**Kick-off: splash-proof SCARA arm for the rental fleet**

Our buyer rents automation to food and parts packers. They need a compact four-axis SCARA robot arm that goes to a new site every few months, gets hosed nearby, and is programmed by people who will crash it. We plan 600 a year, at a build cost near $4,500.

What it must do:
- Reach 550 mm. Handle 2 kg at full speed and up to 6 kg more slowly.
- Swing at least 115° each way at shoulder and elbow, and lift through at least 180 mm.
- With 2 kg, reach 160°/s at the shoulder and 210°/s at the elbow together, 200 mm/s in the lift and 600°/s in tool rotation.
- Repeat within ±0.05 mm.

What it must fit:
- The fleet's pedestals: a 170 mm square top with four M8 studs on a 124 mm square.
- Guards that close 720 mm above the pedestal top.
- Two people carry it, so 26 kg at most.
- The fleet's grippers: they clamp on a 12 mm round shaft and are drawn up by an M6 screw in its end. Each needs eight signal wires and two 4 mm air lines at the outer arm.
- The existing separate controller, which gives 24 V and 5 V DC. Every site has clean compressed air.

What it must survive:
- Dust and water jets to IP65.
- A full-speed run with 6 kg into the end of travel at shoulder, elbow or lift. That may cost a cheap wear part, nothing more.
- Loss of power. Under ISO 10218-1 the load must not drop.

Service happens at the customer's site. One technician must be able to change worn moving cables without disturbing the arm's joints, and to restore the shoulder and elbow zeros without measuring equipment. Customers must not be able to cross the external plugs.

Processes and suppliers are open.

# The design

## What the reach and the payload do to the joints

I budget 3.6 kg for the first arm with its hubs, 8 kg for the second arm with its drives and 1.8 kg for the sliding group. Stretched out with 6 kg, the shoulder bearing carries 9.81 × (6×0.55 + 1.8×0.53 + 8×0.39 + 3.6×0.13) = 77 N·m. The inertia about the shoulder is about 3.6 kg·m², or 2.4 with 2 kg. The lift holds 7.8 kg, or 77 N.

Repeatability settles the gearing. At 550 mm, 0.05 mm is 19 arc-seconds. A planetary gearbox with 3 arc-minutes of backlash would let the tool wander by 0.48 mm.

## Lifting the tool, not the arm

A carriage on the column could raise the whole arm, but even with the lift drive moved off the arm it would lift about 18 kg instead of 7.8. So the lift goes at the end of the second arm.

One shaft cut with both screw and spline grooves would do lift and rotation, but it is costly. I use two catalogue shafts 50 mm apart: a 12 mm ball screw of 10 mm lead and a 16 mm ball spline, joined below by a box. The price is that box and a second bellows. The screw stands still in the box while its nut turns, so the tool shaft is the box's only rotating exit to seal.

The 200 mm stroke already puts the tower at 649 mm. A lift motor on top, with brake and encoder, would add 92 mm and break the 720 mm limit. The motors therefore stand beside the shafts and drive by belt.

## Shoulder and elbow

The links are 260 and 290 mm. Both joints use strain wave reducers with built-in crossed-roller bearings: size 25 at 30:1, and size 17 at 50:1. Closed-loop 56 mm steppers of 2.3 N·m drive them; servomotors would be smoother at speed, but the cost aim decides for steppers.

To bring 2 kg at full reach to 160°/s in 0.3 s, the shoulder needs 2.4 × 2.8 / 0.3 = 22 N·m. It is rated at 24 and capped at 48, below the reducer's 50. The elbow sees 0.57 kg·m² and needs 0.57 × 3.67 / 0.2 = 10 N·m for 210°/s in 0.2 s. It is rated at 16 and capped at 25, below its reducer's 34. Stepper torque falls with speed: I estimate 19 and 12 N·m at 180 and 240°/s, so the shoulder's ramp eases off near full speed.

## Lift and roll

The lift's 42 mm stepper gives 0.5 N·m through a 1:1 belt, so 2π × 0.5 / 0.010 = 314 N before losses, against 77 N. Its spring-applied brake of 0.4 N·m holds 251 N when power fails.

For the roll I assume a load of 0.01 kg·m² brought to 700°/s in 0.1 s, which takes 1.2 N·m. Two 60:18 belt stages give 11.1:1. The drive is rated at 2 N·m and capped at 3, where the last belt pulls 3 / 0.0286 = 105 N.

## Running into the ends

At 180°/s with 6 kg the shoulder carries ½ × 3.6 × 3.14² = 18 J. Steel blocks under and on the first arm carry polyurethane pads, which meet M8 screw heads 2° past the working range. I estimate 7 kN at the shoulder. An M8 stainless screw shears at 36.6 mm² × 0.6 × 700 MPa = 15 kN. Each block is keyed into the arm, so its M5 screws only hold it down. The pad is the wear part.

The lift ends on rubber 3 mm beyond each end of its stroke. Going up, a steel sleeve's cone seats in a striker plate under a buffer. Going down, a buffer on the screw lands on a bridge over the turning nut.

## Metal from stock, one moulding

At 600 a year I cut the structure from aluminium bar, plate and extrusion; castings would need patterns and still need every bearing seat machined. The column and second arm are hollow 6063 extrusions, and one hat extrusion makes both motor bridges and the stop bridge. Collar, hubs and motor adapters are turned 6061. The first arm is milled 6061, 74 by 39 mm, with a pocket underneath.

The cover has a hump, a 250 mm tower and internal ribs, so it is moulded in ABS with 2.5 mm walls and at least 1.4° of draft on its main walls. Flat lids are laser-cut; gaskets are die-cut.

## Keeping water out while the bellows pump

Two 46 mm bellows cover the shafts. Lip seals close the shoulder, elbow and tool shaft, and O-rings close the column's ends. But falling at 240 mm/s, two bellows of 36 mm mean diameter draw 2 × 1,018 mm² × 240 mm/s = 29 l/min. A closed arm would suck water past its seals. So 40 l/min of purge air, regulated to 1.1 bar outside the arm, enters at the rear box, is piped to the middle of the second arm and flows back to a check valve on the column's hatch.

## One hose over the top

Cables through the reducers would need larger hollow-shaft units. A 20 mm hose arches from the rear box to the second arm instead. It holds three motor trunks, the gripper's eight cores and two air lines, the purge tube and an earth bond. The trunks plug into a junction board over the elbow motor.

The two robot connectors have 9 and 29 poles in different sizes, and the gripper's sockets have a third size.

With 4 mm ports throughout, a customer could swap the gripper's two lines, or feed one's supply into the purge. So the ports differ outside: 8 mm tube for the purge, 4 mm for the gripper's first line and 6 mm for its second, at both ends of the arm. A thinner tube falls out of a wider port. The check valve on the hatch has a 10 mm port: one of 8 mm would hold the purge supply's tube, and the arm would run without its air. Inside, all three lines are 4 mm. The second 4 mm tube of each gripper gets a barbed 6 mm stem, crimped on for good; the stems are to come with the arm, but aren't in its parts list yet.

## Building it, and mending it on site

The shoulder drive is built into the collar and lowered into the column. The lift unit is assembled on the bench and pushed up into the second arm. The belts, their motors and the board follow, then the arms are joined, the harness is fitted and the cover closes last.

The hose, its glands, the box's top lid and the cables are one spare. Its small plugs pass the 25 mm gland hole in the deck one by one and come up behind the elbow motor, so no elbow screw is touched. The air tubes are drawn through separately. A 4 mm pin through reamed holes resets each arm joint's zero.

## Check against the brief

- **Reach:** met, 260 + 290 = 550 mm.
- **Payload:** the lift has the force for 6 kg; full reach is to be load-tested on both reducer bearings.
- **Travel:** met, ±127° at both joints and 200 mm; the hose's run at full swing is to be tested.
- **Speeds:** the axes are geared for 180 and 240°/s, 240 mm/s and 700°/s. With both arm joints moving and 2 kg I expect 90 %, so 162 and 216°/s; to be tested. With 6 kg I expect 75 %.
- **Repeatability:** to be tested.
- **Pedestal:** met, with a 150 mm foot on the 124 mm pattern.
- **Guards:** the tower ends at 649 mm. The hose's crown is at 614 mm with the arm ahead and rises as the arm swings back; to be tested.
- **Mass:** estimated at 23 kg; to be weighed.
- **Gripper and supply:** met but for the second air line, with 26 mm of 12 mm shaft, an M6 thread, eight cores, one 4 mm air line, 24 V drives and 5 V encoders. The second 4 mm line stays open until its 6 mm stem is listed. Whether the controller has drivers for four closed-loop steppers is to be asked of the buyer.
- **IP65:** to be tested.
- **Crashes:** to be tested at all three axes; a shoulder crash also jerks the elbow's reducer. That torque is first to be worked out against the reducer's momentary limit; if it is over, the shoulder needs longer pads.
- **Power loss:** missed. The brake has three times the load, which is to be tested, but a torn belt still drops it.
- **Zeros:** the pins need no measuring equipment, but each 0.01 mm of play at the shoulder's, 63 mm out, moves the tool by 0.01 × 550 / 63 = 0.09 mm. Their fit is to be specified and tried.
- **Plugs:** met, by three connector sizes and four port sizes; the gripper's two sockets are alike, and so are the two ports of each of its air lines, but they are the ends of one circuit.
- **Cable change:** to be tested with one technician.
- **Cost:** not costed; the parts list must be priced against the $4,500 before release. The steppers, catalogue shafts and shared extrusion serve it.

The seal depends on purge air while the lift moves, so a pressure switch in the supply must stop the lift when the air fails. The model has none yet.

Weak spots I accept: at the bottom of the stroke the tool end is 29 mm below the foot, so it must hang beyond the pedestal's edge. The roll has no hard stop, and shoulder and elbow have no brakes. The spline is solid, so vacuum can't pass through it. Folded right back, the lowered box passes about 50 mm behind the rear box's connectors, which therefore need angled plugs.

One more I can't accept, and it must change before release. The brake holds the lift through its belt, so a torn belt drops the load; it must act on the ball nut itself and close when the belt fails. The model that follows doesn't have that brake. Its room is still to be found: the stop bridge lies 2 mm over the nut, and raising it raises the screw and the tower, which has 71 mm left below the guards. What closes the brake is to be found too, as the encoder on the motor can't see the nut.

design.py (build123d, millimetres) builds the pieces and their assembly, and ends with product, the parts list, where each made piece names the folder of its shop programs. Its other words: bodies: what moves as one, the first standing still; joins: how the copies of a body hold; joints: a tree, each at 0 in the pose drawn; stops: copies that meet at the end of a range; couples: gears, screws, belts and cables; springs: their two ends; cables: drawn only; order: each copy with the way it comes from, and how far; show: about six seconds of the product at work; stands: false if it is held, hung or bolted down; mounted: what a wall, door or bench holds; in_place: wound, tied or threaded where it sits; yearly: how many are made in a year; spec: the ratings, loads, sizes and flows of such a product; drives: what moves each axis; tools: tool points with their payload; unit: two parts of one bought reducer or screw. Part 1 of 4:

FILE: design.py
"""Four-axis SCARA arm, 550 mm reach, splash-proof: steppers with absolute encoders, strain wave joints, ball screw and ball spline."""

import functools
import math

from build123d import *


# ---------------------------------------------------------------- axes
LINK_1, LINK_2 = 260, 290
SHOULDER, ELBOW = -21, 41
SWING, OVERRUN = 127, 2  # each way; the hard stops lie OVERRUN further on
STROKE, LIFT_OVERRUN, ROLL = 200, 3, 360  # the buffers lie LIFT_OVERRUN beyond each end of the stroke
SHOULDER_RATIO, ELBOW_RATIO, LEAD = 30, 50, 10

# ---------------------------------------------------------------- heights above the table
Z_COLUMN, Z_COLLAR, Z_COLLAR_TOP, Z_HUB = 22, 213, 257, 258
Z_ARM_1, Z_ARM_1_TOP, Z_SKIRT, Z_UNDER = 279, 318, 319, 331
Z_ARM_2, Z_DECK, Z_COVER = 347, 397, 399
Z_TIP, Z_BOX, Z_LID, Z_BOX_TOP = 171, 197, 246, 251
Z_REAR_BOX, Z_REAR_BOX_TOP = 154, 204
Z_SHOULDER_OUT, Z_ELBOW_OUT = 247, 330  # output faces of the reducers
Z_FLOOR, Z_CARRIER_TOP = 355, 375
Z_LOW_BELT, Z_HIGH_BELT = 384, 397  # lower edges of the pulleys' teeth
Z_PORT = 172

# ---------------------------------------------------------------- shop standards
PITCH = {2.5: 0.45, 3: 0.5, 4: 0.7, 5: 0.8, 6: 1, 8: 1.25}
CLEAR = {2.5: 2.9, 3: 3.4, 4: 4.5, 5: 5.5, 6: 6.6, 8: 9}  # ISO 273, medium
COUNTERBORE = {2.5: 5, 3: 6.5, 4: 7.5, 5: 9.5, 6: 11}
DRILL_POINT, LEAD_IN, PLAY = 140, 0.5, 0.04
DOWEL_D, DOWEL_L, DOWEL_DEPTH = 4, 10, 5.5
GASKET_T, GASKET_GAP = 0.5, 0.4
LID_GAP = 0.35  # lids and end plates have screws at their corners only, and lie on closed-cell sponge


def circle_of(count, diameter, first=0):
    """Points evenly spaced on a bolt circle."""
    return [polar(diameter / 2, first + 360 * k / count) for k in range(count)]


def polar(radius, angle):
    return (radius * math.cos(math.radians(angle)), radius * math.sin(math.radians(angle)))


def corners(x, y, centre=(0, 0)):
    return [(centre[0] + i * x, centre[1] + j * y) for i, j in ((1, 1), (-1, 1), (-1, -1), (1, -1))]


def both_sides(*points):
    return [(x, side * y) for x, y in points for side in (1, -1)]


def about(x, points):
    return [(x + u, v) for u, v in points]


def eased(*points):
    """A turned profile (r, z); a third number cuts that corner by so much."""
    out = []
    for before, here, after in zip(points[-1:] + points[:-1], points, points[1:] + points[:1]):
        for other in (before, after) if len(here) == 3 else ():
            share = here[2] / math.dist(here[:2], other[:2])
            out.append((here[0] + (other[0] - here[0]) * share, here[1] + (other[1] - here[1]) * share))
        out += [here] if len(here) == 2 else []
    return out


# ---------------------------------------------------------------- base
FOOT, FOOT_T, FOOT_CORNER, FOOT_BOSS_D = 150, 15, 5, 146
ANCHORS = corners(62, 62)
FOOT_DOWELS, FOOT_DOWEL_D = [(-45, 0), (45, 0)], 6  # for the table's pins
COLUMN_D, COLUMN_FLAT = 143, 68
COLUMN_BORE, COLUMN_SEAT, SPIGOT_L = 114, 116, 8
COLUMN_PCD = 130
COLUMN_SCREWS = circle_of(4, COLUMN_PCD, 15) + circle_of(4, COLUMN_PCD, -15)
LOW_DOWEL, HIGH_DOWEL = polar(COLUMN_PCD / 2, 225), polar(COLUMN_PCD / 2, 315)
FOOT_SINK, COLLAR_SINK = 8, 6
RING_CORD, RING_GROOVE_D, RING_GROOVE_W, RING_AT = 2, 112.8, 2.6, 3.5  # O-ring 112 x 2
COLLAR_D, HUB_D = 148, 113
SHOULDER_SEAL, ELBOW_SEAL, TOOL_SEAL, ROD_SEAL = (70, 90, 10), (45, 60, 7), (12, 28, 7), (3, 10, 6)  # bore, outside, width
STOP_T, STOP_NOSE_W, STOP_HEAD_D, PAD_L, PAD_H = 12, 10, 13, 16, 11
STOP_W = STOP_NOSE_W + 2 * PAD_L
SHOULDER_STOP_R, SHOULDER_STOP_X, SHOULDER_FOOT_H, STOP_SINK = 66, 63, 10, 5
SHOULDER_KEY, ELBOW_KEY = 4, 8  # each block is keyed so deep into the first arm
JIG_HOLE, JIG_D, JIG_DEPTH = (58, -24), 4, 12  # a pin through reamed holes in arm and collar sets the shoulder's zero
REAR_BOX_W, REAR_BOX_L, REAR_BOX_Y, REAR_BOX_CORNER, REAR_GROOVE = 80, 52, 105, 4, (1, 2)
REAR_WALL, REAR_BOSS, NECK_W, LID_T = 4, 9, 44, 3
LID_SCREWS = corners(34.5, 20.5)
BOX_SCREW_X, WAY_D = 15, 14
CONNECTOR_D, SHOULDER_CONNECTOR_D, USER_SOCKET_D, SOCKET_FLAT, SOCKET_BACK, SOCKET_NUT_T = 20, 18, 16, 1, 5, 3  # no two take the same plug
CONNECTOR_AT, USER_SOCKET_AT = (13, 168), (-15, 174)  # x and height in the rear wall
UNION_D, UNION_PITCH, UNION_L, LINE_D = 8, 0.75, 14, 4  # for 4 mm tube inside the arm
PORTS = {"Purge inlet": (8, 14, 10), "Second air union": (6, 12, 9), "Air union": (4, 10, 7)}  # tube outside the arm, hexagon and grams; no two lines take the same tube
PURGE_AT, BOX_UNIONS = (-8, 166), [(7, 182), (-7, 182)]  # y and height in the side wall
Z_HATCH, HATCH_W, HATCH_H, HATCH_T, HATCH_WINDOW, HATCH_SCREWS = 90, 46, 90, 4, (28, 70, 7), corners(18, 40) + [(18, 0), (-18, 0)]
Z_SHOULDER_CONNECTOR, Z_BREATHER, BREATHER_D, BREATHER_TUBE = 108, 68, 10, 10  # on the hatch; no supply's tube holds in the breather's port
Z_EARTH = 36  # the frame's earth screw, under the hatch
NECK_Y = COLUMN_FLAT + GASKET_GAP - REAR_BOX_Y
HUB_RINGS, HUB_CORD, HUB_GROOVE = {"shoulder": 59, "elbow": 36}, 1.5, (2, 1.15)  # O-rings round the output bolts; the groove's width and depth
GLAND_D, GLAND_H, GLAND_THREAD_L, HOSE_D = 25, 50, 8, 20

# ---------------------------------------------------------------- reducers and motors
# diameters, and depths from the output face; bolts: count, thread, circle
REDUCER_25 = dict(out=63, body=86, flange=107, pilot=67, centre=20, seat=29, back=39, bolts=(8, 5, 96), out_bolts=(6, 6, 50), plate=10)
REDUCER_17 = dict(out=42, body=63, flange=79, pilot=48, centre=10, seat=25, back=33, bolts=(8, 4, 71), out_bolts=(6, 5, 27), plate=8)
PILOT_L, INPUT_D, INPUT_L, HUB_SPIGOT_L = 6, 10, 21, 3
ADAPTER_W, ADAPTER_H, ADAPTER_CORNER = 58, 47, 4
COUPLING_D, COUPLING_L, COUPLING_AT, COUPLING_HUB_L, JAW_BORE = 25, 30, 8.5, 10, 14
NEMA_23 = dict(side=56.4, length=76, holes=47.14, pilot=38.1, shaft=8, shaft_l=21)
NEMA_17 = dict(side=42.3, length=48, holes=31, pilot=22, shaft=5, shaft_l=24, tapped=4.5)
MOTOR_EAR, REAR_SHAFT_D, REAR_SHAFT_L, MOTOR_PLUG = 5, 5, 6, (14, 7, 10)
BRAKE_L, ENCODER_W, ENCODER_L, ENCODER_PLUG, ENCODER_PLUG_AT = 26, 40, 18, (10, 3, 6), (10, 11)

# ---------------------------------------------------------------- first arm and elbow
ARM_1_W = 74
ARM_1_POCKET, SHOULDER_SPIGOT_D, ELBOW_SPIGOT_D = (85, 205, 50, 26), 30, 16  # from, to, width, depth
SHOULDER_SINK, ELBOW_SINK, AXIS_HOLE_D, HUB_DOWEL = 6.5, 15, 5, (42, 0)
STOP_SCREWS, ELBOW_STOP_SINK = both_sides((0, 15)), 14
ELBOW_STOP_R, ELBOW_STOP_X, ELBOW_FOOT_H = 52, 44.5, 1
ELBOW_DOWEL = (REDUCER_17["out_bolts"][2] / 2, 0)  # between hub and first arm
ELBOW_JIG_HOLE = (-44, -29)  # from the elbow; a pin through the first arm into the elbow housing sets the elbow's zero
HOUSING_DOWEL = (50, 0)  # clocks the elbow housing, and with it that zero, on the second arm
SKIRT_D, GREASE_ANGLE, Z_GREASE, GREASE_PLUG_L = 75, 30, 328.7, 3
GREASE_THREAD_L, GREASE_CORE, GREASE_WAY_D = 4.1, (3.3, 5.1), 2  # the plug's thread is blind; a narrow way goes on between the seal's seat and the reducer's
ELBOW_OUTLINE = [(-50, 37.5), (22, 37.5), (57, 25)]


def stop_angle(radius):
    """How far round from a stop block's middle lies the screw head that it meets."""
    return math.degrees(math.asin((STOP_W + STOP_HEAD_D) / 2 / radius))


SHOULDER_STOPS = [polar(SHOULDER_STOP_R, -90 + side * (SWING + OVERRUN + stop_angle(SHOULDER_STOP_R))) for side in (1, -1)]
ELBOW_STOPS = both_sides(polar(ELBOW_STOP_R, 180 - SWING - OVERRUN - stop_angle(ELBOW_STOP_R)))

# ---------------------------------------------------------------- second arm; x runs from the elbow to the tool
ARM_2_W, ARM_2_H, ARM_2_CORNER, ARM_2_REAR, ARM_2_FRONT = 94, Z_DECK - Z_ARM_2, 2.5, -77, 336
SIDE_SLOT_W, SIDE_SLOT_DEPTH, END_T, END_SINK = 5.5, 5, 6, 3.2
END_SCREWS = corners(41.5, 20.5)
ROOM_W, FLOOR_T, DECK_T = 76, Z_FLOOR - Z_ARM_2, 6
RELIEF_DEPTH = DECK_T + 2  # the deck's relief round the elbow adapter also takes out the room's upper corners
FLOOR_STOCK, UNDER_STOCK, IDLER_PAD = 0.5, 1, (52, 58, 8)  # as extruded; the underside and every seat on the floor are faced
RAW_FLOOR_T = FLOOR_T + FLOOR_STOCK
WINDOW_W, WINDOW_FRONT, WINDOW_R, ELBOW_WINDOW_D, PULLEY_WINDOW_D = 61, 322, 10, 80, 68
X_PANEL, PANEL, X_USER_SOCKET, ARM_UNIONS = 180, (48, 42, 8), 170, both_sides((193, 12))  # the floor is thinned for the user's outlets
X_CLIPS, CLIP_Y, LANES, CLIP_W, CLIP_T = (80, 150), 24, (30.7, 34.8), 9, 1  # two lines run in clips along each side of the floor
CLIP_SCREWS = both_sides(*[(x, CLIP_Y) for x in X_CLIPS])
BOND_AT, BOND_TURN = (27, 35), 175  # the earth bond's lug on the deck
GLAND_X = -61
X_SPLINE, X_SCREW = LINK_2, LINK_2 - 50
CARRIER_REAR, CARRIER_FRONT, CARRIER_W, CARRIER_CORNER = 204, 326, 72, 2
CARRIER_BOSS, CARRIER_SINK = (32, 28), 7.5  # radii round the spline and the screw
CARRIER_SCREWS, CARRIER_DOWELS = both_sides((319, 29), (211, 29)), both_sides((220, 30))
RETAINER_T, RETAINER_SCREWS = 2.5, [about(X_SPLINE, [polar(27.5, 45)])[0], (265, 24), about(X_SCREW, [polar(23.5, 135)])[0]]
ROD_AT, ROD_D, ROD_L, ROD_SEAT, ROD_TIP = (261.5, 16), 3, 309, 10, 0.5  # it stands far enough out to clear the spline's pulley by 1.4 and the bellows by 2.3
ROD_BUSH_D, ROD_BUSH_L, ROD_BUSH_PRESS = 6, 10, 0.02  # two in the carrier; the rod never leaves the lower one, and the upper one leads it past the pulleys

# ---------------------------------------------------------------- lift and roll
SPLINE_BEARING, SCREW_BEARING, TOOL_BEARING, IDLER_BEARING = (35, 47, 7), (20, 37, 9), (15, 28, 7), (8, 22, 7)
SPACER_L, LOCKNUT_T, LOCKNUT_PITCH, LOCKNUT_D, LOCKNUT_SLOT = 17, 6, 1, {35: 42, 20: 30, 15: 21}, (4, 1.5, 2.5)
SPLINE_D, SPLINE_TOP, TOOL_D, THRUST_T = 16, 620, 12, 3
TOOL_FLAT, TOOL_FLAT_L, TOOL_THREAD_L = 1, 18, 12
SPLINE_NUT = dict(body=31, flange=51, flange_t=7, length=50, sink=4.4, bolts=(4, 4, 40))
SCREW_D, SCREW_END_D, SCREW_END_L = 12, 10, 20
BALL_NUT = dict(body=24, flange=40, flange_t=8, length=32, sink=3, bolts=(4, 3, 32))
BUFFER, STOP_WASHER_T, SCREW_TOP_THREAD = (11.6, 20, 6), 2, 14  # bore, outside, thickness
STOP_SLEEVE_D, STOP_SLEEVE_TIP, STRIKER_BORE, STRIKER_T = 13.5, SCREW_D - 0.1, 12.8, 2.5
CONE_ANGLE = 30  # to the axis: the stop sleeve's nose, its seat in the striker plate, and the funnels of the screw's guide rings
CARRIER_BUFFER, BUFFER_POCKET_D, BUFFER_PRELOAD = (14, 23, 8), 29, 0.2  # the pocket leaves it room to bulge
BUFFER_POCKET_H = STRIKER_T + CARRIER_BUFFER[2] - BUFFER_PRELOAD
SPLINE_FLANGE_D, LIFT_FLANGE_D, PULLEY_RECESS = 48, 38.5, 5
RIM_H, RIM_T = 1.5, 1  # the flanges that keep the belts on the large pulleys
BELT_PITCH, BELT_W, BELT_T, PITCH_LINE, GROOVE_W, GROOVE_DEPTH = 3, 9, 1.2, 0.38, 2, 1.25  # HTD 3M
PULLEY_W, PULLEY_HUB_L, BIG_TEETH, SMALL_TEETH, LIFT_TEETH = 10, 8, 60, 18, 44
SPLINE_BELT, ROLL_BELT, LIFT_BELT = 462, 234, 264  # stock lengths


def pulley_d(teeth):
    return teeth * BELT_PITCH / math.pi - 2 * PITCH_LINE


def centres(belt, a, b):
    """The distance at which a belt of that length is taut on pulleys of a and b teeth."""
    free, step = belt - (a + b) * BELT_PITCH / 2, (a - b) * BELT_PITCH / math.pi
    return round((free + math.sqrt(free**2 - 2 * step**2)) / 4, 1)


def cone_length(large, small):
    return (large - small) / 2 / math.tan(math.radians(CONE_ANGLE))


STOP_SLEEVE_BODY = Z_UNDER - LIFT_OVERRUN - Z_BOX_TOP
STOP_SLEEVE_L = STOP_SLEEVE_BODY + round(cone_length(STOP_SLEEVE_D, STOP_SLEEVE_TIP), 1)
X_IDLER = X_SPLINE - centres(SPLINE_BELT, BIG_TEETH, SMALL_TEETH)
X_ROLL_MOTOR = X_IDLER - centres(ROLL_BELT, BIG_TEETH, SMALL_TEETH)
X_LIFT_MOTOR = X_SCREW - centres(LIFT_BELT, LIFT_TEETH, LIFT_TEETH)
IDLER_BASE, IDLER_W, IDLER_H, IDLER_SCREWS, IDLER_CLIPS = (40, 50, 7), 28, 20, corners(10, 19), [(14, 0), (-14, 0)]
IDLER_KEY_HOLES, IDLER_KEY_D = circle_of(6, 42, 30), 9  # a key passes the wheel to the screws that tension the belt
IDLER_SHAFT_L, IDLER_HUB_D, IDLER_HUB_L, FLAT, SLOT_TRAVEL = 53, 20, 7, 0.5, 4
POST_Y, FRONT_POST, LONG_POST, POST_AF = 33.5, 23, 65, 5.5
BRIDGE_W, BRIDGE_H, BRIDGE_GAP, BRIDGE_LEG, BRIDGE_FOOT, BRIDGE_WEB, BRIDGE_SCREW_Y = 77, 25, 50, 4, 4, 5, 34.5  # one hat section for all three bridges
MOTOR_BRIDGE_L, MOTOR_BRIDGE_SCREWS, STOP_BRIDGE_ENDS, STOP_BRIDGE_SCREWS = 46, corners(14, BRIDGE_SCREW_Y), (-22, 17), corners(10, BRIDGE_SCREW_Y)
Z_MOTOR = Z_DECK + BRIDGE_H
Z_SPLINE_NUT, Z_BALL_NUT = Z_LOW_BELT + PULLEY_W + RIM_T, Z_HIGH_BELT + PULLEY_W
Z_SCREW_TOP = Z_DECK + BRIDGE_H + STROKE + LIFT_OVERRUN + BUFFER[2]
Z_TOOL_BEARING = 223

# ---------------------------------------------------------------- lower box and bellows
BOX_REAR, BOX_FRONT, BOX_W, BOX_CORNER, LID_REAR = 215, 315, 49, 5, 265
BOX_SIDE_HOLES, Z_SIDE_HOLES = (254, 278), 216
BOX_LID_SCREWS, BOLT_SINK, Z_BOX_SET = corners(17, 17), 24, 242
FLANGE_D, FLANGE_T, FLANGE_H, FLANGE_BORE, FLANGE_SCREWS = 43, 2.5, 10, 20.5, circle_of(4, 36, 45)
BEAD_D, BEAD_W = 25, 1.6  # it lies in the first fold, behind the band
BELLOWS_D, CUFF_D, FOLDS, FOLD_PITCH, CREST_R, BELLOWS_WALL, CUFF_GAP = 46, 24, 16, 4.1, 1.55, 1, 3
BELLOWS_L = Z_UNDER - Z_BOX_TOP - 2 * CUFF_GAP
GUIDE_W, GUIDE_LIP, GUIDE_PLAY, GUIDE_FUNNEL, GUIDE_VENTS, GUIDE_VENT_D = 4.4, 0.6, 0.4, 1.4, 6, 3  # a guide ring sits in every second root
SCREW_GUIDE_HUB, SCREW_GUIDE_MOUTH, SCREW_GUIDE_VENTS = (17.5, 7), 16, (8, 2, 20)  # outside and length; the vents' count, diameter and circle
Z_GUIDES = [(Z_UNDER + Z_BOX_TOP) / 2 + (k - FOLDS / 2) * FOLD_PITCH for k in range(2, FOLDS, 2)]

# ---------------------------------------------------------------- cover; heights from its rim
WALL, COVER_HALF, COVER_FRONT, SIDE_DRAFT, DRAFT, BLEND = 2.5, 43.5, 331, 2.5, 1.5, 2.5
LOW_LEDGE, HIGH_LEDGE = Z_DECK + FRONT_POST + WALL - Z_COVER, Z_DECK + LONG_POST + WALL - Z_COVER
RAMP_FROM, RAMP_TO, SKIRT_R = 300, 137, 4
HUMP_FOOT, HUMP_LEAN, HUMP_BROW, HUMP_CROWN, HUMP_REAR, HUMP_R, HUMP_BACK_R, HUMP_FOOT_R = 102, 17, (70, 180), (-32, 186), -37, 17, 36, 8
SPINE_HALF, SPINE_R, SPINE_KNEE, SPINE_CURVE = 27.5, 6, 34, [(300, 75), (258, 106), (50, 170)]
TOWER_H, TOWER_RADII, TOWER_R = 250, (20.3, 19.5, 14.3), 3.5  # radii round the spline, the guide rod and the screw
PLINTH_REAR, PLINTH_H, COVER_HOLE = -44, 7, 3.6
EAR_REAR, EAR_INSIDE, EAR_BOSS_D = -74, 28, 7
FRONT_SCREWS, MIDDLE_SCREWS, EAR_SCREWS = both_sides((319, POST_Y)), both_sides((117, POST_Y)), both_sides((-68, 35))
SPONGE_T, SPONGE_W, SPONGE_PROUD = 3, 5.5, 1.5
# Each rib ends in a tongue that holds the rim on its gasket against the purge air: its x, and the tongue's inner and outer y
RIBS = {37: (35, 39), **dict.fromkeys((105, 142, 205, 270), (33, 38))}
RIB_T, RIB_DRAFT, TONGUE_L = 1.4, 0.5, 6
NOTCH, NOTCH_DEPTH, NOTCH_PLAY = (8, 10, 2), 4.5, 0.3  # in the deck, for the tongues

# ---------------------------------------------------------------- junction board
BRACKET_T, BRACKET_W, BRACKET_FOOT, Z_SHELF, SHELF_REAR, BRACKET_SCREWS, Z_BRACKET_SCREWS = 2, 51, 398, 508, -27, (-16, 16), 404
BOARD_FRONT, BOARD_T, STANDOFF_L, STANDOFF_D, BOARD_SCREWS = 44, 1.6, 8, 4.2, both_sides((-22, 21), (18, 21))
ROWS = {"lift": -13, "elbow": -1, "roll": 11}
TRUNK_POLES, MOTOR_POLES = {"lift": 14, "elbow": 10, "roll": 12}, {"lift": 4, "elbow": 6, "roll": 5}  # no two power plugs are alike
ENCODER_POLES, X_ENCODER_PLUG, POWER_TO, BRAKE_PLUG = 5, -18, 40, (5.5, -21.5)
X_TRUNK_PLUG = {"lift": 12, "elbow": -2.5, "roll": -1}
PLUG_PITCH, PLUG_W, PLUG_H = 2.5, 5.8, 10  # JST XH
POWER_PITCH, POWER_ENDS, POWER_W, POWER_H = 3, 3.65, 4.4, 17.6  # Micro-Fit 3.0
NANO_PITCH, NANO_ENDS, NANO_W, LATCH_T = 2.5, 3.44, 6, 2  # Nano-Fit with two rows: the largest plug is 18.4 by 8, and passes the gland's hole in the deck
USER_POLES, USER_PLUG_L, X_USER_PLUG, Y_USER_PLUG, Z_USER_PLUG = 8, 26, -18, -(ADAPTER_W + NANO_W) / 2, 400  # the user's cable parts beside the elbow motor
X_MOTOR_PLUG = {axis: POWER_TO - (poles * POWER_PITCH + POWER_ENDS) / 2 for axis, poles in MOTOR_POLES.items()}
Z_BOARD = Z_SHELF + STANDOFF_L


# ================================================================ features
def turned(profile, mode=Mode.ADD):
    with BuildSketch(Plane.XZ) as section:
        Polygon(*profile, align=None)
    revolve(section.sketch, Axis.Z, mode=mode)


def disc(diameter, low, high, points=((0, 0),), mode=Mode.ADD):
    with Locations(*[(x, y, low) for x, y in points]):
        Cylinder(diameter / 2, high - low, align=(Align.CENTER, Align.CENTER, Align.MIN), mode=mode)


def block(x0, x1, y0, y1, z0, z1, mode=Mode.ADD):
    with Locations((x0, y0, z0)):
        Box(x1 - x0, y1 - y0, z1 - z0, align=Align.MIN, mode=mode)


def top(z, points):
    return [Pos(x, y, z) for x, y in points]


def under(z, points):
    return [Pos(x, y, z) * Rot(180, 0, 0) for x, y in points]


def facing(way, *points):
    """Places whose z axis points along way."""
    return [Plane(point, z_dir=way).location for point in points]


def rearward(x, y, z):
    """A place on a wall that faces the rear; its y axis points down."""
    return Pos(x, y, z) * Rot(-90, 0, 0)


def holes(places, *steps, point=False, lead_in=0):
    """Stepped holes (diameter, depth) that go in against each place's z axis."""
    profile, depth = [(0, 0)], 0
    for diameter, to in steps:
        profile += [(diameter / 2, -depth), (diameter / 2, -to)]
        depth = to
    if lead_in:
        profile[1:2] = [(steps[0][0] / 2 + lead_in, 0), (steps[0][0] / 2, -lead_in)]
    profile.append((0, -depth - point * steps[-1][0] / 2 / math.tan(math.radians(DRILL_POINT / 2))))
    cutter = Solid.revolve(Face(Wire.make_polygon([(r, 0, z) for r, z in profile])), 360, Axis.Z)
    with Locations(*places):
        add(cutter, mode=Mode.SUBTRACT)


def tapped(places, size, depth):
    holes(places, (size, depth), (round(size - PITCH[size] + 0.001, 2 if size < 3 else 1), depth + 2 * PITCH[size]), point=True)


def counterbored(places, size, sink, through):
    holes(places, (COUNTERBORE[size], sink), (CLEAR[size], through))


def dowel_holes(places, diameter=DOWEL_D, depth=DOWEL_DEPTH):
    holes(places, (diameter, depth), (diameter - 0.2, depth + 1), point=True)


def bolt_circle(bolts, turn=0.5):
    count, _, diameter = bolts
    return circle_of(count, diameter, turn * 360 / count)


def output_dowel(reducer):
    """Where a dowel clocks the hub on the reducer's output, between two bolts"""
    return (-reducer["out_bolts"][2] / 2, 0)


def rounded_rectangle(sizes, centres=((0, 0),)):
    with BuildSketch() as outline, Locations(*centres):
        RectangleRounded(*sizes)
    return outline.sketch


def d_shape(diameter, play=0):
    """A receptacle's barrel with its flat, or with play the hole that keeps it from turning."""
    with BuildSketch() as outline:
        Circle(diameter / 2 + play)
        with Locations((0, diameter / 2 - SOCKET_FLAT + play)):
            Rectangle(diameter, diameter, align=(Align.CENTER, Align.MIN), mode=Mode.SUBTRACT)
    return outline.sketch


def d_hole(place, diameter, wall):
    extrude(place * d_shape(diameter, 0.1), amount=wall, mode=Mode.SUBTRACT)


def cut_rectangle(width, height, corner, centre=(0, 0)):
    with BuildSketch() as outline:
        with Locations(centre):
            Rectangle(width, height)
        chamfer(outline.vertices(), corner)
    return outline.sketch


def wrap(x_a, r_a, x_b, r_b):
    """The outline that a taut band makes round two circles on the x axis; x_a lies ahead of x_b."""
    lean = 90 + math.degrees(math.asin((r_a - r_b) / (x_a - x_b)))
    (a_up, a_down), (b_up, b_down) = (about(x, both_sides(polar(r, lean))) for x, r in ((x_a, r_a), (x_b, r_b)))
    with BuildSketch() as outline:
        with BuildLine():
            ThreePointArc(a_down, (x_a + r_a, 0), a_up)
            Line(a_up, b_up)
            ThreePointArc(b_up, (x_b - r_b, 0), b_down)
            Line(b_down, a_down)
        make_face()
    return outline.sketch


def prism(sketch, low, high, mode=Mode.ADD):
    extrude(Pos(0, 0, low) * sketch, amount=high - low, dir=(0, 0, 1), mode=mode)


def belt_grooves(teeth, low):
    # The small radius that HTD 3M has at the teeth's corners is left to deburring
    with BuildSketch() as grooves:
        with PolarLocations(pulley_d(teeth) / 2 - GROOVE_DEPTH + GROOVE_W, teeth):
            SlotOverall(2 * GROOVE_W, GROOVE_W)
    prism(grooves.sketch, low, low + PULLEY_W, Mode.SUBTRACT)


def ring_profile(bore, outside, length, edge=0.3):
    return eased((bore / 2, 0, edge), (outside / 2, 0, edge), (outside / 2, length, edge), (bore / 2, length, edge))


def ring(bore, outside, length):
    with BuildPart() as part:
        disc(outside, 0, length)
        disc(bore, 0, length, mode=Mode.SUBTRACT)
    return part.part


# ================================================================ base
SPIGOT_R = (COLUMN_SEAT - 2 * PLAY) / 2


def make_foot_plate():
    with BuildPart() as part:
        prism(cut_rectangle(FOOT, FOOT, FOOT_CORNER), 0, FOOT_T)
        groove, end = Z_COLUMN + RING_AT, Z_COLUMN + SPIGOT_L
        turned(eased((0, FOOT_T), (FOOT_BOSS_D / 2, FOOT_T), (FOOT_BOSS_D / 2, Z_COLUMN, LEAD_IN), (SPIGOT_R, Z_COLUMN),
                     (SPIGOT_R, groove - RING_GROOVE_W / 2), (RING_GROOVE_D / 2, groove - RING_GROOVE_W / 2), (RING_GROOVE_D / 2, groove + RING_GROOVE_W / 2),
                     (SPIGOT_R, groove + RING_GROOVE_W / 2), (SPIGOT_R, end, LEAD_IN), (0, end)))
        holes(top(FOOT_T, ANCHORS), (CLEAR[8], FOOT_T))
        counterbored(under(0, COLUMN_SCREWS), 5, FOOT_SINK, Z_COLUMN)
        dowel_holes(under(0, FOOT_DOWELS), FOOT_DOWEL_D, 10)
        dowel_holes(top(Z_COLUMN, [LOW_DOWEL]))
    return part.part


def column_section():
    with BuildSketch() as section:
        Circle(COLUMN_D / 2)
        with Locations((0, COLUMN_FLAT - COLUMN_D)):  # flats at both sides, and one behind for the rear box
            Rectangle(2 * COLUMN_FLAT, 2 * COLUMN_D, mode=Mode.INTERSECT)
        Circle(COLUMN_BORE / 2, mode=Mode.SUBTRACT)
    return section.sketch


def make_column():
    height = Z_COLLAR - Z_COLUMN
    with BuildPart() as part:
        prism(column_section(), 0, height)
        for end, dowel in ((functools.partial(under, 0), LOW_DOWEL), (functools.partial(top, height), HIGH_DOWEL)):
            holes(end([(0, 0)]), (COLUMN_SEAT, SPIGOT_L + 1), lead_in=LEAD_IN)
            tapped(end(COLUMN_SCREWS), 5, 14)
            dowel_holes(end([dowel]))
        holes(facing((0, 1, 0), (0, COLUMN_FLAT, Z_PORT - Z_COLUMN)), (WAY_D, 14))
        holes(facing((0, 1, 0), *[(x, COLUMN_FLAT, Z_PORT - Z_COLUMN) for x in (-BOX_SCREW_X, BOX_SCREW_X)]), (5, 15))
        hatch = rearward(0, COLUMN_FLAT, Z_HATCH - Z_COLUMN)
        extrude(hatch * rounded_rectangle(HATCH_WINDOW), amount=-15, mode=Mode.SUBTRACT)
        tapped([hatch * place for place in top(0, HATCH_SCREWS)], 3, 7)
        tapped([rearward(0, COLUMN_FLAT, Z_EARTH - Z_COLUMN)], 4, 8)
    return part.part


def make_hatch():
    """Closes the window through which the shoulder's motor and encoder are plugged"""
    with BuildPart() as part:
        prism(rounded_rectangle((HATCH_W, HATCH_H, 3)), 0, HATCH_T)
        disc(CLEAR[3], 0, HATCH_T, HATCH_SCREWS, Mode.SUBTRACT)
        d_hole(Pos(0, Z_HATCH - Z_SHOULDER_CONNECTOR), SHOULDER_CONNECTOR_D, HATCH_T)
        disc(BREATHER_D, 0, HATCH_T, [(0, Z_HATCH - Z_BREATHER)], Mode.SUBTRACT)  # M10 x 1
    return part.part


def make_hatch_gasket():
    with BuildPart() as part:
        prism(rounded_rectangle((NECK_W, HATCH_H, 3)), 0, GASKET_T)
        prism(rounded_rectangle(HATCH_WINDOW), 0, GASKET_T, Mode.SUBTRACT)
        disc(3.2, 0, GASKET_T, HATCH_SCREWS, Mode.SUBTRACT)
    return part.part


COLLAR_H = Z_COLLAR_TOP - Z_COLLAR
COLLAR_SEAT = Z_SHOULDER_OUT - REDUCER_25["seat"] - Z_COLLAR
COLLAR_PROFILE = eased(
    ((REDUCER_25["flange"] + 1) / 2, -SPIGOT_L, LEAD_IN), (SPIGOT_R, -SPIGOT_L, LEAD_IN), (SPIGOT_R, -RING_AT - RING_GROOVE_W / 2),
    (RING_GROOVE_D / 2, -RING_AT - RING_GROOVE_W / 2), (RING_GROOVE_D / 2, -RING_AT + RING_GROOVE_W / 2), (SPIGOT_R, -RING_AT + RING_GROOVE_W / 2), (SPIGOT_R, 0),
    (COLLAR_D / 2, 0, LEAD_IN), (COLLAR_D / 2, COLLAR_H, 1), (SHOULDER_SEAL[1] / 2, COLLAR_H, LEAD_IN), (SHOULDER_SEAL[1] / 2, COLLAR_H - SHOULDER_SEAL[2]),
    (REDUCER_25["body"] / 2, COLLAR_H - SHOULDER_SEAL[2]), (REDUCER_25["body"] / 2, COLLAR_SEAT, LEAD_IN), ((REDUCER_25["flange"] + 1) / 2, COLLAR_SEAT))


def make_collar():
    with BuildPart() as part:
        turned(COLLAR_PROFILE)
        counterbored(top(COLLAR_H, COLUMN_SCREWS), 5, COLLAR_SINK, COLLAR_H)
        tapped(top(COLLAR_H, SHOULDER_STOPS), 8, 14)
        dowel_holes(top(COLLAR_H, [(JIG_HOLE[1], -JIG_HOLE[0])]), JIG_D, JIG_DEPTH)
        tapped(under(COLLAR_SEAT, bolt_circle(REDUCER_25["bolts"])), 5, 12)
        dowel_holes(under(0, [HIGH_DOWEL]))
    return part.part


def hub_spigot(diameter, face, way):
    return [(diameter / 2 - PLAY / 2, face), (diameter / 2 - PLAY / 2, face + way * HUB_SPIGOT_L, LEAD_IN), (0, face + way * HUB_SPIGOT_L)]


SHOULDER_HUB_H, ELBOW_HUB_H = Z_ARM_1 - Z_SHOULDER_OUT, Z_ELBOW_OUT - Z_ARM_1_TOP
SHOULDER_HUB_PROFILE = eased(
    *hub_spigot(REDUCER_25["centre"], 0, -1)[::-1], (SHOULDER_SEAL[0] / 2, 0, 1), (SHOULDER_SEAL[0] / 2, Z_HUB - Z_SHOULDER_OUT),
    (HUB_D / 2, Z_HUB - Z_SHOULDER_OUT, LEAD_IN), (HUB_D / 2, SHOULDER_HUB_H, LEAD_IN), *hub_spigot(SHOULDER_SPIGOT_D, SHOULDER_HUB_H, 1))
ELBOW_HUB_PROFILE = eased(
    *hub_spigot(ELBOW_SPIGOT_D, 0, -1)[::-1], (ELBOW_SEAL[0] / 2, 0, 0.3), (ELBOW_SEAL[0] / 2, ELBOW_HUB_H, 1), *hub_spigot(REDUCER_17["centre"], ELBOW_HUB_H, 1))


def hub_groove(axis, low):
    width, depth = HUB_GROOVE
    middle = (HUB_RINGS[axis] + HUB_CORD) / 2
    turned(corners(width / 2, depth / 2, (middle, low + depth / 2)), Mode.SUBTRACT)


def make_shoulder_hub():
    with BuildPart() as part:
        turned(SHOULDER_HUB_PROFILE)
        hub_groove("shoulder", 0)
        holes(top(SHOULDER_HUB_H, bolt_circle(REDUCER_25["out_bolts"])), (CLEAR[6], SHOULDER_HUB_H))
        dowel_holes(top(SHOULDER_HUB_H, [HUB_DOWEL]) + under(0, [output_dowel(REDUCER_25)]))
    return part.part


def make_elbow_hub():
    with BuildPart() as part:
        turned(ELBOW_HUB_PROFILE)
        hub_groove("elbow", ELBOW_HUB_H - HUB_GROOVE[1])
        holes(top(ELBOW_HUB_H, bolt_circle(REDUCER_17["out_bolts"])), (CLEAR[5], ELBOW_HUB_H))
        dowel_holes(top(ELBOW_HUB_H, [output_dowel(REDUCER_17)]) + under(0, [ELBOW_DOWEL]))
    return part.part


def adapter_profile(reducer):
    return eased((reducer["pilot"] / 2, 0, LEAD_IN), (reducer["flange"] / 2, 0, 0.3), (reducer["flange"] / 2, ADAPTER_H),
                 (NEMA_23["pilot"] / 2, ADAPTER_H, LEAD_IN), (NEMA_23["pilot"] / 2, PILOT_L + 0.5), (reducer["pilot"] / 2, PILOT_L + 0.5))


def motor_holes(frame):
    return corners(frame["holes"] / 2, frame["holes"] / 2)


def motor_adapter(reducer, bracket):
    """Centres a NEMA 23 motor on the reducer, and the motor pulls out of it with its half of the coupling"""
    with BuildPart() as part:
        turned(adapter_profile(reducer))
        with BuildSketch(Plane.XY.offset(reducer["plate"])):
            Circle(reducer["flange"])
            add(cut_rectangle(ADAPTER_W, ADAPTER_W, ADAPTER_CORNER), mode=Mode.SUBTRACT)
        extrude(amount=ADAPTER_H, mode=Mode.SUBTRACT)
        holes(top(reducer["plate"], bolt_circle(reducer["bolts"])), (CLEAR[reducer["bolts"][1]], reducer["plate"]))
        tapped(top(ADAPTER_H, motor_holes(NEMA_23)), 4, 9)
        if bracket:
            tapped(facing((1, 0, 0), *[(ADAPTER_W / 2, y, Z_BRACKET_SCREWS - Z_ELBOW_OUT - reducer["back"]) for y in BRACKET_SCREWS]), 4, 7.5)
    return part.part


def make_shoulder_adapter():
    return motor_adapter(REDUCER_25, False)


def make_elbow_adapter():
    return motor_adapter(REDUCER_17, True)


def stop_key(play=0):
    with BuildSketch() as outline:
        SlotOverall(STOP_W - play, STOP_T - play, rotation=90)
    return outline.sketch


def stop_block(foot, key):
    """Its nose carries a pad on each side; the key takes the blow."""
    with BuildPart() as part:
        block(-STOP_T / 2, STOP_T / 2, -STOP_W / 2, STOP_W / 2, 0, foot)
        block(-STOP_T / 2, STOP_T / 2, -STOP_NOSE_W / 2, STOP_NOSE_W / 2, foot, foot + PAD_H)
        prism(stop_key(PLAY), -key, 0)
    return part.part


def make_shoulder_stop():
    with BuildPart() as part:
        add(stop_block(SHOULDER_FOOT_H, SHOULDER_KEY))
        counterbored(top(SHOULDER_FOOT_H, STOP_SCREWS), 5, STOP_SINK, SHOULDER_FOOT_H + SHOULDER_KEY)
    return part.part


def make_elbow_stop():
    with BuildPart() as part:
        add(stop_block(ELBOW_FOOT_H, ELBOW_KEY))
        holes(top(ELBOW_FOOT_H, STOP_SCREWS), (5, ELBOW_FOOT_H + ELBOW_KEY))
    return part.part


def make_stop_pad():
    """Polyurethane of 55 Shore D. From full speed with 6 kg the shoulder's 18 J crush it by under half, at 7 kN, and the elbow's 8 J by a third, at 4 kN.
    The M8 screw that it meets shears at 15 kN. A pad is renewed after a crash."""
    with BuildPart() as part:
        block(-STOP_T / 2, STOP_T / 2, -PAD_H / 2, PAD_H / 2, 0, PAD_L)
    return part.part


def rear_box_outline(room):
    with BuildSketch() as outline:
        add(cut_rectangle(REAR_BOX_W, REAR_BOX_L, REAR_BOX_CORNER))
        if room:
            add(cut_rectangle(REAR_BOX_W - 2 * REAR_WALL, REAR_BOX_L - 2 * REAR_WALL, REAR_BOSS), mode=Mode.SUBTRACT)
    return outline.sketch


def rear_box_section():
    with BuildSketch() as section:
        add(rear_box_outline(True))
        with Locations((0, NECK_Y)):
            Rectangle(NECK_W, -NECK_Y - REAR_BOX_L / 2, align=(Align.CENTER, Align.MIN))
        with GridLocations(REAR_BOX_W, 0, 2, 1):
            Rectangle(2 * REAR_GROOVE[0], REAR_GROOVE[1], mode=Mode.SUBTRACT)
    return section.sketch


def make_rear_box():
    height, port = Z_REAR_BOX_TOP - Z_REAR_BOX, Z_PORT - Z_REAR_BOX
    through = REAR_WALL - REAR_BOX_L / 2 - NECK_Y
    with BuildPart() as part:
        prism(rear_box_section(), 0, height)
        tapped(top(height, LID_SCREWS) + under(0, LID_SCREWS), 3, 8)
        holes(facing((0, -1, 0), (0, NECK_Y, port)), (WAY_D, through))
        holes(facing((0, -1, 0), *[(x, NECK_Y, port) for x in (-BOX_SCREW_X, BOX_SCREW_X)]), (CLEAR[5], through))
        for (x, z), diameter in ((CONNECTOR_AT, CONNECTOR_D), (USER_SOCKET_AT, USER_SOCKET_D)):
            d_hole(rearward(x, REAR_BOX_L / 2 - REAR_WALL, z - Z_REAR_BOX), diameter, REAR_WALL)
        holes(facing((-1, 0, 0), *[(-REAR_BOX_W / 2, y, z - Z_REAR_BOX) for y, z in [PURGE_AT, *BOX_UNIONS]]), (UNION_D, REAR_WALL))  # M8 x 0.75
    return part.part


def make_neck_gasket():
    with BuildPart() as part:
        with BuildSketch(), Locations((0, (Z_REAR_BOX + Z_REAR_BOX_TOP) / 2 - Z_PORT)):
            RectangleRounded(NECK_W, Z_REAR_BOX_TOP - Z_REAR_BOX, 1)
        extrude(amount=GASKET_T)
        disc(WAY_D + 0.4, 0, GASKET_T, mode=Mode.SUBTRACT)
        disc(CLEAR[5], 0, GASKET_T, [(-BOX_SCREW_X, 0), (BOX_SCREW_X, 0)], Mode.SUBTRACT)
    return part.part


def make_bottom_lid():
    with BuildPart() as part:
        prism(rear_box_outline(False), 0, LID_T)
        disc(CLEAR[3], 0, LID_T, LID_SCREWS, Mode.SUBTRACT)
    return part.part


def make_top_lid():
    with BuildPart() as part:
        add(make_bottom_lid())
        disc(GLAND_D + 0.4, 0, LID_T, mode=Mode.SUBTRACT)
    return part.part


def make_lid_gasket():
    with BuildPart() as part:
        prism(rear_box_outline(True), 0, GASKET_T)
        disc(3.2, 0, GASKET_T, LID_SCREWS, Mode.SUBTRACT)
    return part.part


# ================================================================ arms
def make_first_arm():
    height = Z_ARM_1_TOP - Z_ARM_1
    start, end, width, depth = ARM_1_POCKET
    with BuildPart() as part:
        with BuildSketch(), Locations((LINK_1 / 2, 0)):
            SlotCenterToCenter(LINK_1, ARM_1_W)
        extrude(amount=height)
        with BuildSketch(), Locations(((start + end) / 2, 0)):
            RectangleRounded(end - start, width, 10)
        extrude(amount=depth, mode=Mode.SUBTRACT)
        holes(under(0, [(0, 0)]), (SHOULDER_SPIGOT_D, HUB_SPIGOT_L + 0.5), lead_in=LEAD_IN)
        holes(top(height, [(LINK_1, 0)]), (ELBOW_SPIGOT_D, HUB_SPIGOT_L + 0.5), lead_in=LEAD_IN)
        counterbored(top(height, bolt_circle(REDUCER_25["out_bolts"])), 6, SHOULDER_SINK, height)
        counterbored(under(0, about(LINK_1, bolt_circle(REDUCER_17["out_bolts"]))), 5, ELBOW_SINK, height)
        dowel_holes(top(height, [(0, 0)]), AXIS_HOLE_D, 8)
        holes(top(height, [JIG_HOLE] + about(LINK_1, [ELBOW_JIG_HOLE])), (JIG_D, height))
        dowel_holes(under(0, [HUB_DOWEL]) + top(height, about(LINK_1, [ELBOW_DOWEL])))
        prism(Pos(SHOULDER_STOP_X, 0) * stop_key(), 0, SHOULDER_KEY, Mode.SUBTRACT)
        tapped(under(SHOULDER_KEY, about(SHOULDER_STOP_X, STOP_SCREWS)), 5, 12.5)
        prism(Pos(LINK_1 - ELBOW_STOP_X, 0) * stop_key(), height - ELBOW_KEY, height, Mode.SUBTRACT)
        counterbored(under(0, about(LINK_1 - ELBOW_STOP_X, STOP_SCREWS)), 5, ELBOW_STOP_SINK, height)
    return part.part


def make_elbow_housing():
    step, height = Z_UNDER - Z_SKIRT, Z_ARM_2 - Z_SKIRT
    with BuildPart() as part:
        turned(eased((0, 0), (SKIRT_D / 2, 0, LEAD_IN), (SKIRT_D / 2, step), (0, step)))
        with BuildSketch(Plane.XY.offset(step)):
            Polygon(*[(x, -y) for x, y in ELBOW_OUTLINE], *ELBOW_OUTLINE[::-1], align=None)
        extrude(amount=height - step)
        holes(top(height, [(0, 0)]), (REDUCER_17["body"], height - step + 0.5), (ELBOW_SEAL[1] - 4, height), lead_in=LEAD_IN)
        holes(under(0, [(0, 0)]), (ELBOW_SEAL[1], ELBOW_SEAL[2] + 0.5), lead_in=LEAD_IN)
        tapped(top(height, bolt_circle(REDUCER_17["bolts"])), 4, 8)
        holes(under(step, ELBOW_STOPS), (8, height - step))
        dowel_holes(under(step, [ELBOW_JIG_HOLE]), JIG_D, JIG_DEPTH)
        dowel_holes(top(height, [HOUSING_DOWEL]), depth=DOWEL_L / 2)
        grease_port = facing((*polar(1, GREASE_ANGLE), 0), (*polar(SKIRT_D / 2, GREASE_ANGLE), Z_GREASE - Z_SKIRT))
        holes(grease_port, (4, GREASE_THREAD_L), GREASE_CORE, point=True)
        holes(grease_port, (GREASE_WAY_D, SKIRT_D / 4))  # to the grease behind the seal
    return part.part


def arm_outline(room, stock=0):
    """The second arm's section, about its middle; x across, y up. The stock lies on its underside."""
    with BuildSketch() as section:
        add(cut_rectangle(ARM_2_W, ARM_2_H, ARM_2_CORNER))
        with GridLocations(ARM_2_W, 0, 2, 1):
            Rectangle(2 * SIDE_SLOT_DEPTH, SIDE_SLOT_W, mode=Mode.SUBTRACT)
        if stock:
            with Locations((0, -ARM_2_H / 2)):
                Trapezoid(ARM_2_W - 2 * ARM_2_CORNER, stock, 45, rotation=180, align=(Align.CENTER, Align.MIN))
        if room:
            with Locations((0, (RAW_FLOOR_T - DECK_T) / 2)):
                RectangleRounded(ROOM_W, ARM_2_H - RAW_FLOOR_T - DECK_T, 1.5, mode=Mode.SUBTRACT)
    return section.sketch

def carrier_boss(gap=0):
    return wrap(X_SPLINE, CARRIER_BOSS[0] + gap, X_SCREW, CARRIER_BOSS[1] + gap)


def harness_relief():
    """Squares the deck's window behind the elbow. The harness's plugs come up through the 11 mm behind the adapter,
    and their cables slide round its corners into the 9 mm at its sides"""
    with BuildSketch() as outline:
        Rectangle(ELBOW_WINDOW_D / 2, ROOM_W, align=(Align.MAX, Align.CENTER))
        fillet(outline.vertices().group_by(Axis.X)[0], WINDOW_R)
    return outline.sketch


MOTOR_SLOTS = about(X_LIFT_MOTOR, MOTOR_BRIDGE_SCREWS) + about(X_ROLL_MOTOR, MOTOR_BRIDGE_SCREWS)
BRIDGE_SCREWS = MOTOR_SLOTS + about(X_SCREW, STOP_BRIDGE_SCREWS)
NOTCHES = both_sides(*[(x, outer + NOTCH_PLAY - NOTCH[1] / 2) for x, (_, outer) in RIBS.items()])


def make_second_arm():
    with BuildPart() as part:
        extrude(Plane.YZ.offset(ARM_2_REAR) * Pos(0, ARM_2_H / 2) * arm_outline(True), amount=ARM_2_FRONT - ARM_2_REAR, dir=(1, 0, 0))
        with BuildSketch(Plane.XY.offset(ARM_2_H)) as window:
            Rectangle(WINDOW_FRONT, WINDOW_W, align=(Align.MIN, Align.CENTER))
            fillet(window.vertices().group_by(Axis.X)[-1], WINDOW_R)
        extrude(amount=-DECK_T, mode=Mode.SUBTRACT)
        disc(PULLEY_WINDOW_D, ARM_2_H - DECK_T, ARM_2_H, [(X_SPLINE, 0)], Mode.SUBTRACT)  # the spline's belt passes its pulley's flange
        prism(rounded_rectangle(NOTCH, NOTCHES), ARM_2_H - NOTCH_DEPTH, ARM_2_H, Mode.SUBTRACT)
        prism(harness_relief(), ARM_2_H - RELIEF_DEPTH, ARM_2_H, Mode.SUBTRACT)
        disc(ELBOW_WINDOW_D, FLOOR_T, ARM_2_H, mode=Mode.SUBTRACT)
        holes(top(FLOOR_T, [(0, 0)]), (REDUCER_17["body"], FLOOR_T), lead_in=LEAD_IN)
        holes(top(FLOOR_T, bolt_circle(REDUCER_17["bolts"])), (CLEAR[4], FLOOR_T))
        prism(carrier_boss(0.5), 0, RAW_FLOOR_T, Mode.SUBTRACT)
        holes(under(0, CARRIER_SCREWS), (5, RAW_FLOOR_T))
        holes(under(0, CARRIER_DOWELS + [HOUSING_DOWEL]), (DOWEL_D, RAW_FLOOR_T))
        prism(rounded_rectangle(IDLER_PAD, [(X_IDLER, 0)]), FLOOR_T, RAW_FLOOR_T, Mode.SUBTRACT)
        tapped(top(FLOOR_T, about(X_IDLER, IDLER_SCREWS)), 4, 5.3)
        prism(rounded_rectangle(PANEL, [(X_PANEL, 0)]), REAR_WALL, RAW_FLOOR_T, Mode.SUBTRACT)
        d_hole(under(REAR_WALL, [(X_USER_SOCKET, 0)])[0], USER_SOCKET_D, REAR_WALL)
        holes(under(0, ARM_UNIONS), (UNION_D, REAR_WALL))  # M8 x 0.75
        tapped(top(RAW_FLOOR_T, CLIP_SCREWS), 4, 5.3)
        holes(top(ARM_2_H, BRIDGE_SCREWS + [BOND_AT]), (4, DECK_T))
        holes(top(ARM_2_H, FRONT_SCREWS + MIDDLE_SCREWS + EAR_SCREWS), (3, DECK_T))
        holes(top(ARM_2_H, [(GLAND_X, 0)]), (GLAND_D, DECK_T))  # M25 x 1.5
        for x, way in ((ARM_2_REAR, -1), (ARM_2_FRONT, 1)):
            tapped(facing((way, 0, 0), *[(x, y, ARM_2_H / 2 + z) for y, z in END_SCREWS]), 3, 8)
    return part.part


def make_end_plate():
    with BuildPart() as part:
        prism(arm_outline(False), 0, END_T)
        counterbored(top(END_T, END_SCREWS), 3, END_SINK, END_T)
    return part.part


def make_end_gasket():
    with BuildPart() as part:
        prism(arm_outline(False), 0, GASKET_T)
        with BuildSketch():
            add(cut_rectangle(ROOM_W, ARM_2_H - 2 * FLOOR_T, 3))
        extrude(amount=GASKET_T, mode=Mode.SUBTRACT)
        disc(3, 0, GASKET_T, END_SCREWS, Mode.SUBTRACT)
    return part.part


# ================================================================ lift and roll
SPLINE_SPAN, SCREW_SPAN = 2 * SPLINE_BEARING[2] + SPACER_L, 2 * SCREW_BEARING[2]


def make_nut_carrier():
    plate, height = Z_ARM_2 - Z_UNDER, Z_CARRIER_TOP - Z_UNDER
    with BuildPart() as part:
        prism(cut_rectangle(CARRIER_FRONT - CARRIER_REAR, CARRIER_W, CARRIER_CORNER, ((CARRIER_FRONT + CARRIER_REAR) / 2, 0)), 0, plate)
        prism(carrier_boss(), plate, height)
        for x, bearing, span, shaft in ((X_SPLINE, SPLINE_BEARING, SPLINE_SPAN, SPLINE_D + 4), (X_SCREW, SCREW_BEARING, SCREW_SPAN, SCREW_D + 2)):
            holes(top(height, [(x, 0)]), (bearing[1], span), (bearing[1] - 3, span + LOCKNUT_T + 1), (shaft, height), lead_in=LEAD_IN)
        holes(under(0, about(X_SPLINE, FLANGE_SCREWS)), (2.5, height - SPLINE_SPAN - LOCKNUT_T - 1))
        tapped(under(0, about(X_SCREW, FLANGE_SCREWS)), 2.5, 5)
        holes(under(0, [(X_SCREW, 0)]), (BUFFER_POCKET_D, BUFFER_POCKET_H), lead_in=LEAD_IN)
        holes(top(height, [ROD_AT]), (ROD_BUSH_D, height), lead_in=0.3)
        holes(under(0, [ROD_AT]), (ROD_SEAL[1], ROD_SEAL[2]))
        counterbored(under(0, CARRIER_SCREWS), 5, CARRIER_SINK, plate)
        dowel_holes(top(plate, CARRIER_DOWELS), depth=DOWEL_L / 2)
        tapped(top(height, both_sides(*RETAINER_SCREWS)), 3, 7)
    return part.part


def make_bearing_retainer():
    """One of a pair that clamps the outer rings in the carrier"""
    with BuildPart() as part:
        with BuildSketch():
            add(carrier_boss())
            with Locations((X_SPLINE, 2)):
                Rectangle(200, 50, align=(Align.CENTER, Align.MIN), mode=Mode.INTERSECT)
            for x, bearing in ((X_SPLINE, SPLINE_BEARING), (X_SCREW, SCREW_BEARING)):
                with Locations((x, 0)):
                    Circle(bearing[1] / 2 - 1.7, mode=Mode.SUBTRACT)
        extrude(amount=RETAINER_T)
        disc(CLEAR[3], 0, RETAINER_T, RETAINER_SCREWS, Mode.SUBTRACT)
        disc(ROD_D + 2, 0, RETAINER_T, [ROD_AT], Mode.SUBTRACT)
    return part.part


def sleeve_profile(bearing, span, shoulder, flange, height, nut, seat, way):
    """A nut's sleeve, from the top bearing's face; its lower end is threaded for the locknut."""
    end, neck = -span - LOCKNUT_T, RETAINER_T + 1
    return eased((way / 2, end, 0.3), (bearing[0] / 2, end, 0.7), (bearing[0] / 2, 0), (shoulder / 2, 0), (shoulder / 2, neck), (flange / 2, neck, 0.3),
                 (flange / 2, height, LEAD_IN), (nut["body"] / 2, height, LEAD_IN), (nut["body"] / 2, seat), (way / 2, seat))


SPLINE_SLEEVE_H, LIFT_SLEEVE_H = Z_LOW_BELT + PULLEY_RECESS - Z_CARRIER_TOP, Z_HIGH_BELT - RIM_T - Z_CARRIER_TOP
SPLINE_SLEEVE_PROFILE = sleeve_profile(SPLINE_BEARING, SPLINE_SPAN, 38.5, SPLINE_FLANGE_D - PLAY, SPLINE_SLEEVE_H, SPLINE_NUT,
                                       Z_SPLINE_NUT + SPLINE_NUT["flange_t"] - SPLINE_NUT["length"] - 1 - Z_CARRIER_TOP, SPLINE_D + 8)
LIFT_SLEEVE_PROFILE = sleeve_profile(SCREW_BEARING, SCREW_SPAN, 25, LIFT_FLANGE_D, LIFT_SLEEVE_H, BALL_NUT,
                                     Z_BALL_NUT + BALL_NUT["flange_t"] - BALL_NUT["length"] - 1 - Z_CARRIER_TOP, SCREW_D + 2)


def make_spline_sleeve():
    with BuildPart() as part:
        turned(SPLINE_SLEEVE_PROFILE)
        tapped(top(SPLINE_SLEEVE_H, bolt_circle(SPLINE_NUT["bolts"])), 4, 6.6)
    return part.part


def make_lift_sleeve():
    with BuildPart() as part:
        turned(LIFT_SLEEVE_PROFILE)
        tapped(top(LIFT_SLEEVE_H, bolt_circle(BALL_NUT["bolts"])), 3, 10)
    return part.part


# Both spacers are ground to length together and kept as a pair, so that the bearings keep their own preload.
INNER_SPACER_PROFILE = ring_profile(SPLINE_BEARING[0] + 0.1, 38.5, SPACER_L)
OUTER_SPACER_PROFILE = ring_profile(43.5, SPLINE_BEARING[1] - 0.1, SPACER_L)
THRUST_RING_PROFILE = eased((TOOL_BEARING[0] / 2 + PLAY, 0, 0.3), (9.5, 0, 0.3), (9.5, THRUST_T, 0.3), (TOOL_BEARING[0] / 2 + PLAY, THRUST_T))
BELLOWS_FLANGE_PROFILE = eased((FLANGE_BORE / 2, 0, 0.3), (FLANGE_D / 2, 0), (FLANGE_D / 2, FLANGE_T, LEAD_IN), (CUFF_D / 2, FLANGE_T), (CUFF_D / 2, FLANGE_H - BEAD_W),
                               (BEAD_D / 2, FLANGE_H - BEAD_W), (BEAD_D / 2, FLANGE_H, 0.8), (FLANGE_BORE / 2, FLANGE_H, 0.3))
STOP_SLEEVE_PROFILE = eased((SCREW_END_D / 2, 0, 0.3), (STOP_SLEEVE_D / 2, 0, 0.3), (STOP_SLEEVE_D / 2, STOP_SLEEVE_BODY),
                            (STOP_SLEEVE_TIP / 2, STOP_SLEEVE_L), (SCREW_END_D / 2, STOP_SLEEVE_L, 0.2))
GUIDE_ROD_PROFILE = eased((0, 0), (ROD_D / 2, 0, ROD_TIP), (ROD_D / 2, ROD_L, ROD_TIP), (0, ROD_L))


def plain_turned(profile):
    with BuildPart() as part:
        turned(profile)
    return part.part


def make_inner_spacer():
    return plain_turned(INNER_SPACER_PROFILE)


def make_outer_spacer():
    return plain_turned(OUTER_SPACER_PROFILE)


def make_thrust_ring():
    return plain_turned(THRUST_RING_PROFILE)


def make_guide_rod():
    return plain_turned(GUIDE_ROD_PROFILE)


def locknut(size):
    """Slimmer than a KM nut, to pass the bearing's seat; z = 0 bears on the inner ring"""
    with BuildPart() as part:
        turned(ring_profile(size, LOCKNUT_D[size], LOCKNUT_T))
        with BuildSketch(Plane.XY.offset(LOCKNUT_T)), PolarLocations(LOCKNUT_D[size] / 2 + 3 - LOCKNUT_SLOT[1], 4):
            RectangleRounded(6, LOCKNUT_SLOT[0], 1.5)
        extrude(amount=-LOCKNUT_SLOT[2], mode=Mode.SUBTRACT)
    return part.part


def make_spline_locknut():
    return locknut(SPLINE_BEARING[0])


def make_lift_locknut():
    return locknut(SCREW_BEARING[0])


def make_tool_locknut():
    return locknut(TOOL_BEARING[0])


def make_stop_sleeve():
    """Sits on the screw's turned end, clamped between its shoulder and the lower box. Its nose rises from just under the screw's crests,
    so that the guide rings meet no edge; above the end of the stroke the same cone seats in the striker plate, at 105 MPa"""
    return plain_turned(STOP_SLEEVE_PROFILE)


def make_striker_plate():
    """Lies on the upper bellows flange, and spreads the sleeve's blow over the carrier's buffer"""
    with BuildPart() as part:
        add(ring(STRIKER_BORE, BUFFER_POCKET_D - 0.4, STRIKER_T))
        turned([(0, 0), (STOP_SLEEVE_D / 2, 0), (0, cone_length(STOP_SLEEVE_D, 0))], Mode.SUBTRACT)  # seat for the sleeve's nose
    return part.part
